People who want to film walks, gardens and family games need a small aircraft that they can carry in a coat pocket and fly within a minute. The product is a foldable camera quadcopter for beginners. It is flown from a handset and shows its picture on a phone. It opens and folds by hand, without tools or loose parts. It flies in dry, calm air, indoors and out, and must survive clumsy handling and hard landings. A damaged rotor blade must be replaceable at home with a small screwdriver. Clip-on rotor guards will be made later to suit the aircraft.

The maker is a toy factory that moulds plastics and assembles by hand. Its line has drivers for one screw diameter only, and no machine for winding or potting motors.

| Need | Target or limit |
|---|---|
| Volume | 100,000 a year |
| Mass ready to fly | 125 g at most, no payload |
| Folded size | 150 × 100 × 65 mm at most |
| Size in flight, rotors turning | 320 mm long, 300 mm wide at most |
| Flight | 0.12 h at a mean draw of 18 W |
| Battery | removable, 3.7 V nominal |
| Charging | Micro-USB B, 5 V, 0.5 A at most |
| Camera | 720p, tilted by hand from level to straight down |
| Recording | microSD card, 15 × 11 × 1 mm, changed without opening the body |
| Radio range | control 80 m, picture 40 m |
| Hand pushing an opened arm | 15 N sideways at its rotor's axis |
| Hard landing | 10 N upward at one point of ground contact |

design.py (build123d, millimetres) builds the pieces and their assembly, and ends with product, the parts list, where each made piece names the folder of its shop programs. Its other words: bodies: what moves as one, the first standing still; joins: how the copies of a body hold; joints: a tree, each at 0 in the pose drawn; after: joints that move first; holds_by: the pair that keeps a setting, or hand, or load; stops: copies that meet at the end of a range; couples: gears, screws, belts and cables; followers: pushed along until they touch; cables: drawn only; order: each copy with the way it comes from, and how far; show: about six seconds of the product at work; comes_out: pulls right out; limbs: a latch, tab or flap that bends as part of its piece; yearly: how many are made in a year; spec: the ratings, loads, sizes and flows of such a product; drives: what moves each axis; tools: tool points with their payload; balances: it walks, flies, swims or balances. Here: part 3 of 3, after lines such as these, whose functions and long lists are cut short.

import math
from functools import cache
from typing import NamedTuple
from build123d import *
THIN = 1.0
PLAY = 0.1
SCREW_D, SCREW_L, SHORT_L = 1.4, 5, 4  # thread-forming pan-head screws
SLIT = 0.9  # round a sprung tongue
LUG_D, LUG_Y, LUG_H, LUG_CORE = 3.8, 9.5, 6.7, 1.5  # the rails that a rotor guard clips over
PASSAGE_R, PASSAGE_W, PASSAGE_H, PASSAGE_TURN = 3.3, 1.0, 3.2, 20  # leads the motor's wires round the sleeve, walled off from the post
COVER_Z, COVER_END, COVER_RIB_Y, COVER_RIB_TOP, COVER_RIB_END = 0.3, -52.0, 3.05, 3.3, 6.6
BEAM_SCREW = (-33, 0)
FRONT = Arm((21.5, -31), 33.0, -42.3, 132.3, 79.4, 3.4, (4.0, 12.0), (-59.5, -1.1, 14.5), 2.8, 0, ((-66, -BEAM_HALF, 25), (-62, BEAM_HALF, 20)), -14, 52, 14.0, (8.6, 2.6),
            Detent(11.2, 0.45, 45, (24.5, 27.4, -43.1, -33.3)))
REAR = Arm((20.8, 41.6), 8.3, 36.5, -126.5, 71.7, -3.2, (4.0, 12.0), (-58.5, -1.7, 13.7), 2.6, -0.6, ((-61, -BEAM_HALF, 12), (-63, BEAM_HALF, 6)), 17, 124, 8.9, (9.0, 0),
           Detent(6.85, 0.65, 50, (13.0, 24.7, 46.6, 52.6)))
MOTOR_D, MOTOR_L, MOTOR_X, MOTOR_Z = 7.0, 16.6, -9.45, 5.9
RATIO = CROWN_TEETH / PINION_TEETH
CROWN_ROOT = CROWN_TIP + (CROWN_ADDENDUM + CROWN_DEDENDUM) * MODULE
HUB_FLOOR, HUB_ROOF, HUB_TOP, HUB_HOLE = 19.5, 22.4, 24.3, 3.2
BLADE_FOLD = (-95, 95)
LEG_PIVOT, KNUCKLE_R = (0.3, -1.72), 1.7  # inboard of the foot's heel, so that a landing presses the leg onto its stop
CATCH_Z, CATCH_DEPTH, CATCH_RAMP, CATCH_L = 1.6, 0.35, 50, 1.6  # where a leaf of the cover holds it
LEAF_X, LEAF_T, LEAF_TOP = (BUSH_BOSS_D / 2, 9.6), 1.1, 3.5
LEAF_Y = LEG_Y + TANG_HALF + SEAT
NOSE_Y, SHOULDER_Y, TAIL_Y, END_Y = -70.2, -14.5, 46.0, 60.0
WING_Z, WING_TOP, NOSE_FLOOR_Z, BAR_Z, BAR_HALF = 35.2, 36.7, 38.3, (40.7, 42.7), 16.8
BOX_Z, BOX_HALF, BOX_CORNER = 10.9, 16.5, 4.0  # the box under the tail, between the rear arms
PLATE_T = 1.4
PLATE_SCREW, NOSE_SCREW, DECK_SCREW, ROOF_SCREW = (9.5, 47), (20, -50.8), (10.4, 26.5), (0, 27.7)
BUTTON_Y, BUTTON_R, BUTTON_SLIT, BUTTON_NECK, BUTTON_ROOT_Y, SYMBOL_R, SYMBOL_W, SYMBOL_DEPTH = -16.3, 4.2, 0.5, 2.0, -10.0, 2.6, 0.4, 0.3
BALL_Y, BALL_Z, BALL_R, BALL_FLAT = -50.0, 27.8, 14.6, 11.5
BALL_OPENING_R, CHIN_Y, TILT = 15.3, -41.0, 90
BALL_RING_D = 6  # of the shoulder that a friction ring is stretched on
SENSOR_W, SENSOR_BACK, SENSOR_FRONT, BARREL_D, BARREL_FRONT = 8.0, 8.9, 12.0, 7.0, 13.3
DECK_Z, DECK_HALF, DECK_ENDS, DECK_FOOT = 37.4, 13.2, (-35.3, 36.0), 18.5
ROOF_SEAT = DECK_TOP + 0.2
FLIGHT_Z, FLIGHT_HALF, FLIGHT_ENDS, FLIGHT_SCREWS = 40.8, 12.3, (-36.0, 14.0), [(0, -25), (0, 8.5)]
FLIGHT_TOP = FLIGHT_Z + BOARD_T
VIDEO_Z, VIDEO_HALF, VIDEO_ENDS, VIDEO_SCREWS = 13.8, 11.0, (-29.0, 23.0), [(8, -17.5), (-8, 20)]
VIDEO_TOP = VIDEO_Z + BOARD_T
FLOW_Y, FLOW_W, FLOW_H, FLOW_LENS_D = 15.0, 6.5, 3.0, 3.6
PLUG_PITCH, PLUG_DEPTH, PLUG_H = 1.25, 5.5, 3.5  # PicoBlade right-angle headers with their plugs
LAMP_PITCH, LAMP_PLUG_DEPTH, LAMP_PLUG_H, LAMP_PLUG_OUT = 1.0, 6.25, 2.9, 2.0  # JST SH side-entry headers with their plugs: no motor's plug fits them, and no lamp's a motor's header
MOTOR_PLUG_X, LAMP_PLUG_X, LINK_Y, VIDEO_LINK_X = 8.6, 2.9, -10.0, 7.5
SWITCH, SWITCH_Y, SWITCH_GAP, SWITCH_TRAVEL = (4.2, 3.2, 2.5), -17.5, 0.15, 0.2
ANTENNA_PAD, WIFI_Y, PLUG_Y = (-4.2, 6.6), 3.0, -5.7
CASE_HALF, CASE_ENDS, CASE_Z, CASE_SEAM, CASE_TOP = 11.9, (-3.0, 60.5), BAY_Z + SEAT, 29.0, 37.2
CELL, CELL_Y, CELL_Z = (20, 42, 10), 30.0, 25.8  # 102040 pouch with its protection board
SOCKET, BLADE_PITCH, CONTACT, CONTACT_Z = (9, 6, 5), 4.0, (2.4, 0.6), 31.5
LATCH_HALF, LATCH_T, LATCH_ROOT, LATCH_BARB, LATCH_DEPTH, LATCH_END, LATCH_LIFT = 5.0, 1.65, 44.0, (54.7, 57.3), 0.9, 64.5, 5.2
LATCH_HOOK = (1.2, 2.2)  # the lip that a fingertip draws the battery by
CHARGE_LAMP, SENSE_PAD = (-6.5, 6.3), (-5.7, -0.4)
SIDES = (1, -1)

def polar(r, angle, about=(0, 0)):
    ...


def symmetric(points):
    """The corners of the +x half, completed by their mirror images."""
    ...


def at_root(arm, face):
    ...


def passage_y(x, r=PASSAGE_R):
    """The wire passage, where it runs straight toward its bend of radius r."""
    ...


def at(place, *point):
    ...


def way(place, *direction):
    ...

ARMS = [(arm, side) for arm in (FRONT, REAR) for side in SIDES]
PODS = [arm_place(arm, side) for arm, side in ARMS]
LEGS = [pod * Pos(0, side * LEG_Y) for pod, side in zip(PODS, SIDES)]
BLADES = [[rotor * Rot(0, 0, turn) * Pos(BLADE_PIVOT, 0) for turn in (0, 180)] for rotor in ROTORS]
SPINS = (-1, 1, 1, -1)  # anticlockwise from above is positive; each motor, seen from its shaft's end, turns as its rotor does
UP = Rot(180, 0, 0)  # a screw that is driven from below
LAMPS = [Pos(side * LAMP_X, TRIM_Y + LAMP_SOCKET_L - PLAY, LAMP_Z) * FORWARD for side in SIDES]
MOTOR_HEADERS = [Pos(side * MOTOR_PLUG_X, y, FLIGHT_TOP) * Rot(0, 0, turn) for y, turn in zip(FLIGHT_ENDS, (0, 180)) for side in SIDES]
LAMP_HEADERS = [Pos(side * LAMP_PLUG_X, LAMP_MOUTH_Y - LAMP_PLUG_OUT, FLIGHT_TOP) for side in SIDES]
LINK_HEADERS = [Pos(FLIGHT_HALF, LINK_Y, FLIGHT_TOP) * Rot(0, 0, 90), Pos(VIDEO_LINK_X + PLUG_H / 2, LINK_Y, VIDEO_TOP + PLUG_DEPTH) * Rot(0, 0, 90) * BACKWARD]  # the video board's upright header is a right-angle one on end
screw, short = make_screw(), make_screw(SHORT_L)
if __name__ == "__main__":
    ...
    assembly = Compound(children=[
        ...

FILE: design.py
        *[Pos(*spot, DECK_Z - THIN) * UP * screw for spot in symmetric([NOSE_SCREW])],  # Body screw
        *[Pos(*spot, VIDEO_TOP) * short for spot in VIDEO_SCREWS],  # Short screw
        *[Pos(*spot, FLIGHT_TOP) * short for spot in FLIGHT_SCREWS],  # Short screw
        Pos(*ROOF_SCREW, ROOF_SEAT) * UP * short,  # Short screw
    ])

CORNERS = ["front left", "front right", "rear left", "rear right"]
BLADE_COPIES = [("Blade B-1", "Blade B-2"), ("Blade A-1", "Blade A-2"), ("Blade A-3", "Blade A-4"), ("Blade B-3", "Blade B-4")]
MOTOR_COPIES = [(f"Motor {copy}", f"Motor shaft {copy}") for copy in ("B-1", "A-1", "A-2", "B-2")]
ARM_COPIES = [f"{corner.capitalize()} arm-1" for corner in CORNERS]
COVER_COPIES = ["Front left cover-1", "Front right cover-1", "Rear cover-1", "Rear cover-2"]
ABOVE, BELOW = [0, 0, 1], [0, 0, -1]
BLACK = "#2b2b2d plastic"
NM_PER_AMP, IDLE_AMPS, GEAR_EFFICIENCY, ROTOR_RPM = 0.604e-3, 0.07, 0.85, 8000  # the motor has 0.8 ohm; the rotor's speed at full throttle on a fresh cell
LASTING_AMPS, LIMIT_AMPS = 1.3, 2.5  # what a motor bears in its rotor's wash, and where the controller limits it
MOTOR = "coreless brushed motor 716, 7 x 16.6, 3.7 V 4 W, {}, with knurled shaft and AWG 26 leads"
MOTOR_HANDS = {"A": MOTOR.format("anticlockwise (white plus, black minus)"), "B": MOTOR.format("clockwise (red plus, blue minus)")}
TACTILE = "tactile switch PTS810, 4.2 x 3.2, 16 V 50 mA"
LEG_FOLD = 80.6  # the foot meets the beam's edge
WIRE_D = 0.8  # thin-walled AWG 26
BUTTON_TURN = round(math.degrees((SWITCH_GAP + SWITCH_TRAVEL) / (BUTTON_ROOT_Y - SWITCH_Y)), 1)
# Rotor, blade 1 and blade 2 for stowing: each pair overlaps, and the rear pair leans out to clear the battery
STOWED = {FRONT: (4, -91, 91), REAR: (-10, 94.5, -94.5)}


def copies(name, first, count):
    return [f"{name}-{first + k}" for k in range(count)]


def put(names, side=None, travel=0):
    return {"put": [names] if isinstance(names, str) else names, **({"from": side, "travel": travel} if side else {})}


def moulded(name, material="ABS", finish=BLACK):
    return {name: {"folder": name.lower().replace(" ", "_"), "material": material, "finish": finish}}


def wire(finish, points, first, last, d=WIRE_D):
    """A lead through (body, point) or (body, point, direction), which leaves and arrives in the given directions."""
    spots = [Vector(*p[1]) for p in points]
    between = [((b - a).normalized() + (c - b).normalized()).normalized() for a, b, c in zip(spots, spots[1:], spots[2:])]
    ways = [first, *([round(v, 3) for v in w] for w in between), last]
    return {"d": d, "finish": finish, "through": [[p[0], list(p[1]), list(p[2] if len(p) > 2 else w)] for p, w in zip(points, ways)]}


def pole(header, k, poles=2, out=0, pitch=PLUG_PITCH, height=PLUG_H):
    return at(header, (k - (poles - 1) / 2) * pitch, -out, height / 2)


def motor_lead(n, k):
    """From the motor's end cap, past the cover's boss and through the root's passage, by a slack loop to the flight board. Lead 0 is plus, and ends on the header's pole 0, VBAT."""
    (arm, side), pod, header, link = ARMS[n], PODS[n], MOTOR_HEADERS[n], CORNERS[n] + " arm"
    up, z = WIRE_D * (k - 0.5), arm.neck[0] + PASSAGE_H - WIRE_D - PLAY
    beam = [(MOTOR_X - MOTOR_L, 1.9, MOTOR_Z + up), (BEAM_SCREW[0], 2.8, MOTOR_Z + up), (-42, 1.2, MOTOR_Z + up), (-54, 0.2, z + up)]
    points = [(link, at(pod, x, side * y, h)) for x, y, h in beam]
    bend = polar(PASSAGE_R, 90 - PASSAGE_TURN)[0]
    for along, off, turn in ((arm.stop, 0.4, -10), *((x, passage_y(x), math.copysign(PASSAGE_TURN, -x)) for x in (4.2, bend, -bend, -4.8))):
        x, y, _ = at(at_root(arm, Pos()), along, off, 0)
        dx, dy = polar(1, 180 + arm.slot + turn)
        points.append((link, at(pod, x, side * y, z + up), way(pod, dx, side * dy, 0)))
    level = arm.height + z + up
    if arm is FRONT:
        loop = [(16.4, -25.7, level + 0.3), (14, -29.5, level + 1.2), (14.4, -37, level + 2.2), (11.8, -41.5 - up, level + 3.4)]
    else:
        loop = [(13.2, 36, level), (10, 39, level), (6.5, 42, level), (3.5, 38.5, level), (7, 34.5, level + 1), (11.5, 32 + up, level + 3.5), (13.8, 30.5 + up, 23), (14, 30.5 + up, 28), (13.9, 30 + up, 38),
                (12 + up, 26.5, 41), (9.5 + up, 21, 42.5)]
    points += [("body", (side * x, y, h)) for x, y, h in loop]
    points += [("body", pole(header, k, out=1.5)), ("body", pole(header, k))]
    colours = ("red", "blue") if SPINS[n] < 0 else ("white", "black")
    return wire(colours[k] + " plastic", points, way(pod, -1, 0, 0), way(header, 0, 1, 0))


def lamp_lead(n, k):
    """Lead 0 joins the anode to the header's pole 0, plus."""
    side, off = SIDES[n], SIDES[n] * (k - 0.5)
    start = at(LAMPS[n], side * 2.5 * off, 0, -4)
    run = [(side * 18.5, -55.2 + off, 43 + off), (side * 13.5, -52.5, 45 + off), (side * 10, -46, 46.3 + off), (side * (LAMP_PLUG_X + 1.8 + off), -41.5, 44.6)]
    end = pole(LAMP_HEADERS[n], k, pitch=LAMP_PITCH, height=LAMP_PLUG_H)
    return wire(("red", "black")[k] + " plastic", [("body", p) for p in (start, *run, end)], [0, 1, 0], [0, 1, 0], 0.5)


def link_lead(k):
    top, foot = pole(LINK_HEADERS[0], k, 4), pole(LINK_HEADERS[1], k, 4)
    run = [(14.8, top[1], 41), (14.2, top[1], 37.5), (11.5, top[1], 31), (foot[0], top[1], 24)]
    return wire(("red", "black", "yellow", "white")[k] + " plastic", [("body", p) for p in (top, *run, foot)], [1, 0, 0], BELOW)


def arm_steps(n):
    """Blades come off by one screw from above. Under the cover the gear drops out once its hub is pulled off, and so does the motor, whose plug lies under the top shell.
    The hub is pressed on before the leg is fitted, while an anvil reaches the shaft through the cover. The leg's ring is dropped into its pocket, and the leg squeezes it."""
    corner, pod, k = CORNERS[n], PODS[n], n + 1
    leg = [put(f"Leg friction ring-{k}", BELOW, 8), put(f"Leg-{k}", BELOW, 8), put(f"Leg pin-{k}", way(pod, 0, SIDES[n], 0), 12)] if n < 2 else []
    return {"group": f"{corner} arm", "steps": [
        put(ARM_COPIES[n]),
        {"group": f"{corner} cap", "steps": [put(f"Pod cap-{k}"), put(f"Bush-{k + 4}", BELOW, 6)]},
        put(f"@{corner} cap", ABOVE, 8),
        {"group": f"{corner} gear", "steps": [put(f"Crown gear-{k}"), put(f"Rotor shaft-{k}", BELOW, 15)]},
        put(f"@{corner} gear", BELOW, 20),
        {"group": f"{corner} motor", "steps": [put(list(MOTOR_COPIES[n])), put(f"Pinion-{k}", way(pod, 1, 0, 0), 6)]},
        put(f"@{corner} motor", BELOW, 14),
        {"group": f"{corner} cover", "steps": [put(COVER_COPIES[n]), put(f"Bush-{k}", ABOVE, 6), put(f"Motor pad-{k}", ABOVE, 6)]},
        put(f"@{corner} cover", BELOW, 10),
        put(copies("Cover screw", 2 * n + 1, 2), BELOW, 10),
        put(f"Hub-{k}", ABOVE, 8),
        *leg,
        put(list(BLADE_COPIES[n]), ABOVE, 8),
        put(f"Hub plate-{k}", ABOVE, 8),
        put(f"Hub screw-{k}", ABOVE, 10),
    ]}


def arm_bodies(n):
    corner, k = CORNERS[n], n + 1
    return {
        f"{corner} arm": [ARM_COPIES[n], COVER_COPIES[n], f"Pod cap-{k}", MOTOR_COPIES[n][0], f"Motor pad-{k}", f"Bush-{k}", f"Bush-{k + 4}", *copies("Cover screw", 2 * n + 1, 2), *([f"Leg pin-{k}", f"Leg friction ring-{k}"] if n < 2 else [])],
        f"{corner} motor": [MOTOR_COPIES[n][1], f"Pinion-{k}"],
        f"{corner} rotor": [f"Rotor shaft-{k}", f"Crown gear-{k}", f"Hub-{k}", f"Hub plate-{k}", f"Hub screw-{k}"],
        **{f"{corner} blade {b + 1}": [name] for b, name in enumerate(BLADE_COPIES[n])},
        **({f"{corner} leg": [f"Leg-{k}"]} if n < 2 else {}),
    }


def stowed(n, turns=0):
    return {f"{CORNERS[n]} {joint}": angle for joint, angle in zip(("rotor", "blade 1", "blade 2"), Vector(STOWED[ARMS[n][0]]) + (360 * turns, 0, 0))}


def arm_joints(n):
    (arm, side), corner, pod, k = ARMS[n], CORNERS[n], PODS[n], n + 1
    hinge = lambda name, on, moves, spot, axis, **more: {"name": f"{corner} {name}", "type": "hinge", "on": on, "moves": f"{corner} {moves}", "at": spot, "axis": axis, **more}
    after = {**stowed(n), **({**stowed(n + 2), f"{CORNERS[n + 2]} fold": -REAR.fold} if arm is FRONT else {})}
    link = f"{corner} arm"
    return [
        hinge("fold", "body", "arm", [side * arm.pivot[0], arm.pivot[1], arm.height + sum(arm.neck) / 2], [0, 0, side * math.copysign(1, arm.fold)], range=[0, abs(arm.fold)], after=after,
              holds_by=[f"Arm friction ring-{k}", ARM_COPIES[n]]),
        hinge("rotor", link, "rotor", at(pod, 0, 0, CROWN_ROOT), [0, 0, SPINS[n]]),
        hinge("motor", link, "motor", at(pod, MOTOR_X, 0, MOTOR_Z), way(pod, SPINS[n], 0, 0)),
        # The blades swing freely, and the load that holds them straight is the pull of their own spin
        *[hinge(f"blade {b + 1}", f"{corner} rotor", f"blade {b + 1}", at(place, 0, 0, (HUB_FLOOR + HUB_ROOF) / 2), [0, 0, SPINS[n]], range=list(BLADE_FOLD), holds_by="load") for b, place in enumerate(BLADES[n])],
        *([hinge("leg", link, "leg", at(LEGS[n], LEG_PIVOT[0], 0, LEG_PIVOT[1]), way(pod, 0, 1, 0), range=[0, LEG_FOLD], holds_by=[f"Leg friction ring-{k}", f"Leg-{k}"], lifted=True)] if n < 2 else []),
    ]


def arm_detent(n):
    (arm, side), (x0, x1, y0, y1) = ARMS[n], ARMS[n][0].detent.tongue
    neck, clear = arm.height + arm.neck[0], SLIT / 3
    if arm is FRONT:
        piece, box, root, axis, lever = "Lower body-1", [(x0 - clear, y0 - clear, WING_Z - clear), (x1 + clear, y1, neck + 1)], (x1, y1, (WING_Z + WING_TOP) / 2), [1, 0, 0], y1 - y0 - 2.6
    else:
        piece, box, root, axis, lever = "Hinge plate-1", [(x0, y0 - clear, BOX_Z - PLATE_T - clear), (x1 + clear, y1 + clear, neck + 1)], (x0, y1, BOX_Z - PLATE_T / 2), [0, side, 0], x1 - x0 - 2.6
    corners = [[pick(side * box[0][0], side * box[1][0]), *corner[1:]] for pick, corner in zip((min, max), box)]
    return {"name": f"{CORNERS[n]} detent", "of": piece, "box": corners, "at": [side * root[0], *root[1:]], "axis": axis, "range": [0, round(math.degrees(arm.detent.rise / lever), 1)]}


def leg_catch(n):
    side, (root, tip) = SIDES[n], LEAF_X
    low, high = sorted(side * y for y in (LEAF_Y - CATCH_DEPTH - PLAY, LEAF_Y + LEAF_T + PLAY))
    return {"name": f"{CORNERS[n]} leg catch", "of": COVER_COPIES[n], "box": [[root + 0.3, low, COVER_Z - PLAY], [tip + PLAY, high, LEAF_TOP + PLAY]], "at": at(PODS[n], root + 0.3, side * (LEAF_Y + LEAF_T / 2), CATCH_Z),
            "axis": [0, 0, side], "range": [0, round(math.degrees(CATCH_DEPTH / (tip - CATCH_L - root)), 1)]}


def rotor_torque(amps):
    return round((amps - IDLE_AMPS) * NM_PER_AMP * RATIO * GEAR_EFFICIENCY, 4)


def each(joint, value, corners=CORNERS):
    return {f"{corner} {joint}": value for corner in corners}


product = {
    "name": "Folding camera quadcopter",
    "yearly": 100000,
    "balances": True,
    "pieces": {
        **{name: piece for n in ("Lower body", "Top shell", "Deck", "Hinge plate", "Nose trim", "Camera front", "Camera back", "Front left arm", "Front right arm", "Rear left arm", "Rear right arm",
                                 "Front left cover", "Front right cover", "Rear cover", "Pod cap", "Leg", "Hub", "Hub plate", "Battery tray", "Battery lid") for name, piece in moulded(n).items()},
        **moulded("Lens", "PC", "#2f6fc4 plastic"),
        **moulded("Blade A", "PP", "#f4771f plastic"),
        **moulded("Blade B", "PP", "#f4771f plastic"),
        **moulded("Pinion", "acetal (POM)", "white plastic"),
        **moulded("Crown gear", "PA6", "#3a3a3c plastic"),
        "Rotor shaft": {"folder": "rotor_shaft", "material": "stainless steel 420", "finish": "stainless steel"},
        "Leg pin": {"folder": "leg_pin", "material": "stainless steel 304", "finish": "stainless steel"},
        "Flight board": {"folder": "flight_board", "material": "FR4", "finish": "green plastic"},
        "Video board": {"folder": "video_board", "material": "FR4", "finish": "green plastic"},
        "Charge board": {"folder": "charge_board", "material": "FR4", "finish": "green plastic"},
        **{f"Motor {hand}": {"bought": name, "material": "steel", "finish": "nickel", "grams": 2.5} for hand, name in MOTOR_HANDS.items()},
        **{f"Motor shaft {hand}": {"bought": name, "material": "steel", "finish": "steel", "grams": 0.08} for hand, name in MOTOR_HANDS.items()},
        "Motor pad": {"bought": "self-adhesive firm silicone foam pad 4 x 4 x 1.5, 150 kPa at 25%", "material": "foam", "finish": "dark grey foam", "grams": 0.01},
        "Bush": {"bought": "flanged oil-filled sintered bronze bush 1.5 x 3 x 2.3, knurled outside", "material": "sintered bronze", "finish": "bronze", "grams": 0.1},
        "Arm friction ring": {"bought": "ORING 4x1.5", "material": "rubber NBR"},
        "Camera friction ring": {"bought": f"ORING {BALL_RING_D}x1", "material": "rubber NBR"},
        "Leg friction ring": {"bought": "ORING 1.5x1", "material": "rubber NBR"},
        "Lamp": {"bought": "LED 3", "finish": "#2f6fc4 plastic"},
        "Camera module": {"bought": "720p camera module 8 x 8 with 90 degree lens and ribbon, 2.8 V", "material": "plastic", "finish": "#6d6a6c plastic", "grams": 0.6},
        "Flow sensor": {"bought": "optical flow sensor module 6.5 x 6.5 with ribbon, 3.3 V", "material": "plastic", "finish": "black plastic", "grams": 0.3},
        "Two-pole header": {"bought": "PicoBlade 1.25 connector, 2 poles, 2.5 A, header with keyed plug", "material": "PA6", "finish": "ivory plastic", "grams": 0.12},
        "Lamp header": {"bought": "JST SH 1.0 connector, 2 poles, 1 A, header with keyed plug", "material": "PA6", "finish": "ivory plastic", "grams": 0.08},
        "Four-pole header": {"bought": "PicoBlade 1.25 connector, 4 poles, 2 A, header with keyed plug", "material": "PA6", "finish": "ivory plastic", "grams": 0.2},
        "Power switch": {"bought": TACTILE, "material": "plastic", "finish": "steel", "grams": 0.04},
        "Switch actuator": {"bought": TACTILE, "material": "plastic", "finish": "black plastic", "grams": 0.01},
        "Barometer foam": {"bought": "self-adhesive open-cell foam pad 5 x 5 x 3", "material": "foam", "finish": "dark grey foam", "grams": 0.01},
        "Battery plug": {"bought": "two-blade battery connector for boards, 4 mm pitch, 12 A", "material": "PA6", "finish": "black plastic", "grams": 0.9},
        "Battery socket": {"bought": "two-way battery receptacle, 4 mm pitch, 12 A", "material": "PA6", "finish": "black plastic", "grams": 0.5},
        "USB socket": {"bought": "Micro-USB B socket 105017, 5 V 1.8 A", "material": "steel", "finish": "nickel", "grams": 0.25},
        "Cell": {"bought": "lithium polymer cell 102040, 3.7 V 750 mAh 25C, with protection board and thermistor", "material": "aluminium", "finish": "aluminium", "grams": 19},
        **{name: {"bought": f"TAPPING {SCREW_D}x{SCREW_L}"} for name in ("Pivot screw", "Camera screw", "Body screw")},
        **{name: {"bought": f"TAPPING {SCREW_D}x{SHORT_L}", "finish": "blackened steel"} for name in ("Cover screw", "Hub screw", "Short screw")},
    },
    "bodies": {
        "body": ["Lower body-1"],
        "camera": ["Camera front-1", "Camera back-1", "Camera module-1", *copies("Camera screw", 1, 2), *copies("Camera friction ring", 1, 2)],
        "switch": ["Switch actuator-1"],
        "battery": ["Battery tray-1", "Battery lid-1", "Battery socket-1", "Charge board-1", "USB socket-1", "Cell-1"],
        **{name: parts for n in range(4) for name, parts in arm_bodies(n).items()},
    },
    "joins": [
        # Every press fit has a knurl on its metal part; the knurls are drawn plain
        *[[f"Leg pin-{k}", COVER_COPIES[k - 1], "press"] for k in (1, 2)],
        *[join for k, arm, cover, (_, shaft) in zip((1, 2, 3, 4), ARM_COPIES, COVER_COPIES, MOTOR_COPIES) for join in (
            [f"Bush-{k}", cover, "press"], [f"Bush-{k + 4}", f"Pod cap-{k}", "press"], [f"Pod cap-{k}", arm, "glue"],
            [f"Pinion-{k}", shaft, "press"], [f"Crown gear-{k}", f"Rotor shaft-{k}", "press"], [f"Hub-{k}", f"Rotor shaft-{k}", "press"])],
        *[[name, "Flight board-1", "solder"] for name in (*copies("Two-pole header", 1, 4), *copies("Lamp header", 1, 2), "Four-pole header-1", "Power switch-1", "Battery plug-1")],
        ["Four-pole header-2", "Video board-1", "solder"],
        *[[name, "Charge board-1", "solder"] for name in ("Battery socket-1", "USB socket-1")],
        ["Barometer foam-1", "Flight board-1", "glue"],  # by its adhesive back
        *[[f"Motor pad-{n + 1}", cover, "glue"] for n, cover in enumerate(COVER_COPIES)],  # by its adhesive back
        ["Flow sensor-1", "Lower body-1", "glue"],
        ["Camera module-1", "Camera front-1", "glue"],
        ["Cell-1", "Battery tray-1", "glue"],  # double-sided tape
        ["Battery lid-1", "Battery tray-1", "weld"],  # ultrasonic; its energy director is not drawn
    ],
    "joints": [
        *[joint for n in (2, 3, 0, 1) for joint in arm_joints(n)],
        {"name": "camera tilt", "type": "hinge", "on": "body", "moves": "camera", "at": [0, BALL_Y, BALL_Z], "axis": [1, 0, 0], "range": [0, TILT], "holds_by": ["Camera friction ring-1", "Lower body-1"]},
        {"name": "power switch", "type": "slide", "on": "body", "moves": "switch", "at": [0, SWITCH_Y, FLIGHT_TOP + 1.3], "axis": BELOW, "range": [0, SWITCH_TRAVEL]},
        {"name": "battery", "type": "slide", "on": "body", "moves": "battery", "at": [0, CELL_Y, CONTACT_Z], "axis": [0, 1, 0], "range": [0, END_Y - CASE_ENDS[0] + 2], "comes_out": True,
         "after": {"battery latch": LATCH_LIFT}, "holds_by": ["Battery tray-1", "Lower body-1"]},
    ],
    "limbs": [
        {"name": "battery latch", "of": "Battery tray-1", "box": [[-LATCH_HALF - 0.3, LATCH_ROOT, CASE_Z - LATCH_HOOK[1] - PLAY], [LATCH_HALF + 0.3, LATCH_END + 1, CASE_SEAM]], "at": [0, LATCH_ROOT, CASE_Z + LATCH_T / 2], "axis": [1, 0, 0], "range": [0, LATCH_LIFT]},
        # The button is the round tongue alone; its box also takes two corners of the fixed shell
        {"name": "power button", "of": "Top shell-1", "box": [[-BUTTON_R - 0.2, BUTTON_Y - BUTTON_R - 0.2, 44], [BUTTON_R + 0.2, BUTTON_ROOT_Y, 51]], "at": [0, BUTTON_ROOT_Y, 48.7], "axis": [1, 0, 0], "range": [0, BUTTON_TURN]},
        # An arm leaves its detent at about 100 N mm (1.3 N on the pod), and a leg its catch at about 60 N mm (2 N on the foot).
        *[arm_detent(n) for n in range(4)],
        *[leg_catch(n) for n in (0, 1)],
    ],
    # The switch's own dome pushes its actuator back toward the button's plunger.
    "followers": [{"joint": "power switch", "between": ["Switch actuator-1", "power button"], "toward": -1},
                  *[{"joint": f"{corner} detent", "between": [f"{corner} detent", name], "toward": -1} for corner, name in zip(CORNERS, ARM_COPIES)],
                  *[{"joint": f"{CORNERS[n]} leg catch", "between": [f"{CORNERS[n]} leg catch", f"Leg-{n + 1}"], "toward": -1} for n in (0, 1)]],
    "stops": [
        *[{"joint": f"{corner} fold", "at": angle, "between": [name, "Lower body-1"]} for corner, name, (arm, _) in zip(CORNERS, ARM_COPIES, ARMS) for angle in (0, abs(arm.fold))],
        *[{"joint": f"{CORNERS[n]} leg", "at": angle, "between": [f"Leg-{n + 1}", ARM_COPIES[n]]} for n in (0, 1) for angle in (0, LEG_FOLD)],
        {"joint": "camera tilt", "at": 0, "between": ["Camera back-1", "Lower body-1"]},
        {"joint": "camera tilt", "at": TILT, "between": ["Camera back-1", "Top shell-1"]},
        {"joint": "battery", "at": 0, "between": ["Battery lid-1", "Deck-1"]},
    ],
    "couples": [{"follows": f"{corner} motor", "drive": f"{corner} rotor", "ratio": RATIO, "between": [f"Pinion-{n + 1}", f"Crown gear-{n + 1}"]} for n, corner in enumerate(CORNERS)],
    # Hover takes 0.0027 N m, and full throttle 0.004. Peak is the torque at the controller's current limit, which plugs, leads and cell bear.
    "drives": [{"joint": f"{corner} rotor", "by": list(motor), "rated": rotor_torque(LASTING_AMPS), "peak": rotor_torque(LIMIT_AMPS), "speed": ROTOR_RPM * 6} for corner, motor in zip(CORNERS, MOTOR_COPIES)],

    "tools": [{"on": "Camera module-1", "at": [0, BALL_Y - BARREL_FRONT, BALL_Z], "payload_kg": 0}],
    # Supply rails:
    #   VBAT, 3.7 V from the protected cell (15 A), 5.6 A in hover, 7.7 A at full throttle and 10.6 A at the limit, through the 12 A blade connector to planes of the flight board.
    #   3.0 V, 60 mA, from the flight board's regulator: controller, inertial sensor, barometer and radio, which all sleep while it is off, and through a high-side switch the four current amplifiers.
    #   3.3 V, 1 A, from the video board's regulator. A step-up converter holds 3.8 V ahead of it, down to 2.5 V of switched VBAT from the four-wire link; 2.8 V and 1.5 V for the camera are made from it.
    # Each motor (1.26 A in hover, 1.8 A at full throttle) has its MOSFET, diode, shunt and current amplifier on the flight board, and two leads through its arm's root to a two-pole header.
    # The controller reads the four amplifiers (0.5 V for each ampere) in every pulse, holds each motor to 2.5 A, and stops all four when one stays at that limit for 0.3 s.
    # Each lamp has two leads to a header of another series than the motors'. The radio's wire antenna lies on the deck, and the Wi-Fi module's along the right flank.
    # The power switch carries no load: it wakes and stops the controller, which cuts motors, lamps, amplifiers and video board. Pulling the battery isolates everything.
    # The battery is charged outside the aircraft, from 5 V at its USB socket: its own board gives 0.3 A, reads the cell's thermistor and lights a lamp.
    # USB lead, handset and clip-on rotor guards are left out
    "cables": [
        *[motor_lead(n, k) for n in range(4) for k in (0, 1)],
        *[lamp_lead(n, k) for n in (0, 1) for k in (0, 1)],
        *[link_lead(k) for k in range(4)],
        *[wire(colour, [("battery", (side * BLADE_PITCH / 2, y, CONTACT_Z)) for y in (CELL_Y - CELL[1] / 2, CASE_ENDS[0] + THIN + PLAY + SOCKET[1])], [0, -1, 0], [0, -1, 0], 1.4)
          for side, colour in zip(SIDES, ("red plastic", "black plastic"))],
        wire("white plastic", [("battery", p) for p in ((SENSE_PAD[0], CELL_Y - CELL[1] / 2, CONTACT_Z), (SENSE_PAD[0], SENSE_PAD[1] + 2.5, CONTACT_Z), (*SENSE_PAD, CASE_SEAM))], [0, -1, 0], BELOW, 0.5),
        wire("#c8861e plastic", [("camera", (0, BALL_Y - SENSOR_BACK, BALL_Z)), ("camera", (0, BALL_Y + BALL_R - 2, BALL_Z - 1)), ("body", (0, -23, 28.5), (0, 1, 0)), ("body", (0, -19.5, 25), BELOW), ("body", (0, -23, 21.5), (0, -1, 0)),
                                 ("body", (0, -33, 21.2), (0, -1, 0)), ("body", (0, -36, 18.2), BELOW), ("body", (0, -33, VIDEO_TOP + 0.6), (0, 1, 0)), ("body", (0, VIDEO_ENDS[0], VIDEO_TOP + 0.6))], [0, 1, 0], [0, 1, 0], 0.2),
        wire("#c8861e plastic", [("body", (0, FLOW_Y + FLOW_W / 2, 12.6)), ("body", (0, VIDEO_ENDS[1], 12.6)), ("body", (0, VIDEO_ENDS[1] + 1.8, 14)), ("body", (0, VIDEO_ENDS[1], VIDEO_TOP + 0.6))], [0, 1, 0], [0, -1, 0], 0.2),
        wire("grey plastic", [("body", p) for p in ((*ANTENNA_PAD, FLIGHT_TOP), (ANTENNA_PAD[0], 9, 44.2), (-4.6, 16, 42), (-5, 24, 39.6), (-5, 35, 39))], ABOVE, [0, 1, 0], 0.5),
        wire("black plastic", [("body", p) for p in ((-5, WIFI_Y + 5, VIDEO_TOP + 3), (-10, WIFI_Y + 5, 18.5), (-13, WIFI_Y + 8, 20.5), (-13.6, 16, 22), (-13.8, 22, 22))], [-1, 0, 0], [0, 1, 0], 0.8),
    ],
    # Leads are laid and plugged in with the piece that they hang on; the order names only the pieces
    "order": [
        put("Lower body-1"),
        put("Flow sensor-1", ABOVE, 40),
        {"group": "video board", "steps": [put("Video board-1"), put("Four-pole header-2", ABOVE, 8)]},
        put("@video board", ABOVE, 40),
        put(copies("Short screw", 1, 2), ABOVE, 40),
        {"group": "camera", "steps": [put("Camera front-1"), put("Camera module-1", [0, 1, 0], 14), put("Camera back-1", [0, 1, 0], 8), put(copies("Camera screw", 1, 2), [0, 1, 0], 18),
                                      put("Camera friction ring-1", [1, 0, 0], 5), put("Camera friction ring-2", [-1, 0, 0], 5)]},
        put("@camera", ABOVE, 32),
        put(copies("Arm friction ring", 3, 2), BELOW, 14),
        *[step for n in (2, 3) for step in (arm_steps(n), put(f"@{CORNERS[n]} arm", BELOW, 16))],
        put("Hinge plate-1", BELOW, 8),
        put([*copies("Body screw", 1, 2), *copies("Pivot screw", 3, 2)], BELOW, 12),
        *[step for n in (0, 1) for step in (arm_steps(n), put(f"@{CORNERS[n]} arm", ABOVE, 14))],
        put("Deck-1", ABOVE, 30),
        put(copies("Body screw", 3, 2), BELOW, 18),
        {"group": "flight board", "steps": [put("Flight board-1"), put([*copies("Two-pole header", 1, 4), *copies("Lamp header", 1, 2), "Four-pole header-1", "Barometer foam-1"], ABOVE, 6),
                                            put(["Power switch-1", "Switch actuator-1"], ABOVE, 6), put("Battery plug-1", BELOW, 6)]},
        put("@flight board", ABOVE, 20),
        put(copies("Short screw", 3, 2), ABOVE, 12),
        {"group": "nose", "steps": [put("Nose trim-1"), put(copies("Lens", 1, 2), [0, 1, 0], 10), put(copies("Lamp", 1, 2), [0, 1, 0], 8)]},
        put("@nose", ABOVE, 12),
        {"group": "top", "steps": [put("Top shell-1"), put(copies("Arm friction ring", 1, 2), BELOW, 12)]},
        put("@top", ABOVE, 16),
        put([*copies("Body screw", 5, 2), *copies("Pivot screw", 1, 2), "Short screw-5"], BELOW, 36),
        {"group": "charge board", "steps": [put("Charge board-1"), put(["Battery socket-1", "USB socket-1"], ABOVE, 6)]},
        {"group": "battery", "steps": [put("Battery tray-1"), put("@charge board", ABOVE, 10), put("Cell-1", ABOVE, 10), put("Battery lid-1", ABOVE, 12)]},
        put("@battery", [0, 1, 0], 66),
    ],
    "show": [
        {"move": {"camera tilt": 60}, "seconds": 0.6},
        {"light": True, "move": {**each("rotor", 1440), "camera tilt": 0}, "seconds": 2, "steady": True},
        {"move": {joint: angle for n in range(4) for joint, angle in stowed(n, 4).items()}, "seconds": 0.8},
        {"move": each("fold", -REAR.fold, CORNERS[2:]), "seconds": 1.3},
        {"move": each("fold", FRONT.fold, CORNERS[:2]), "seconds": 1.4},
    ],
    # By blade-element sums, with 0.05 ohm in the pack and 0.07 in each motor's leads, plug and switch, the rotors hover at 6700 rpm for about 8 minutes,
    # and lift 165 g at 8000 rpm on a fresh cell and 145 g at half charge.
    # The loads are a hand that pushes an open arm onto its stop, and a hard landing on one leg.
    "spec": {"grams": 116, "volts": 3.7, "watts": 18, "run_hours": 0.12,
             "loads": [*[{"on": ARM_COPIES[n], "newtons": 15, "way": way(PODS[n], 0, push, 0), "at": at(PODS[n], 0, -push * (LUG_Y + LUG_D / 2), 4)} for n, push in ((0, -1), (2, 1))],
                       {"on": "Leg-1", "newtons": 10, "way": ABOVE, "at": at(LEGS[0], LEG_PIVOT[0] + 1, 0, -FRONT.height)}]},
}
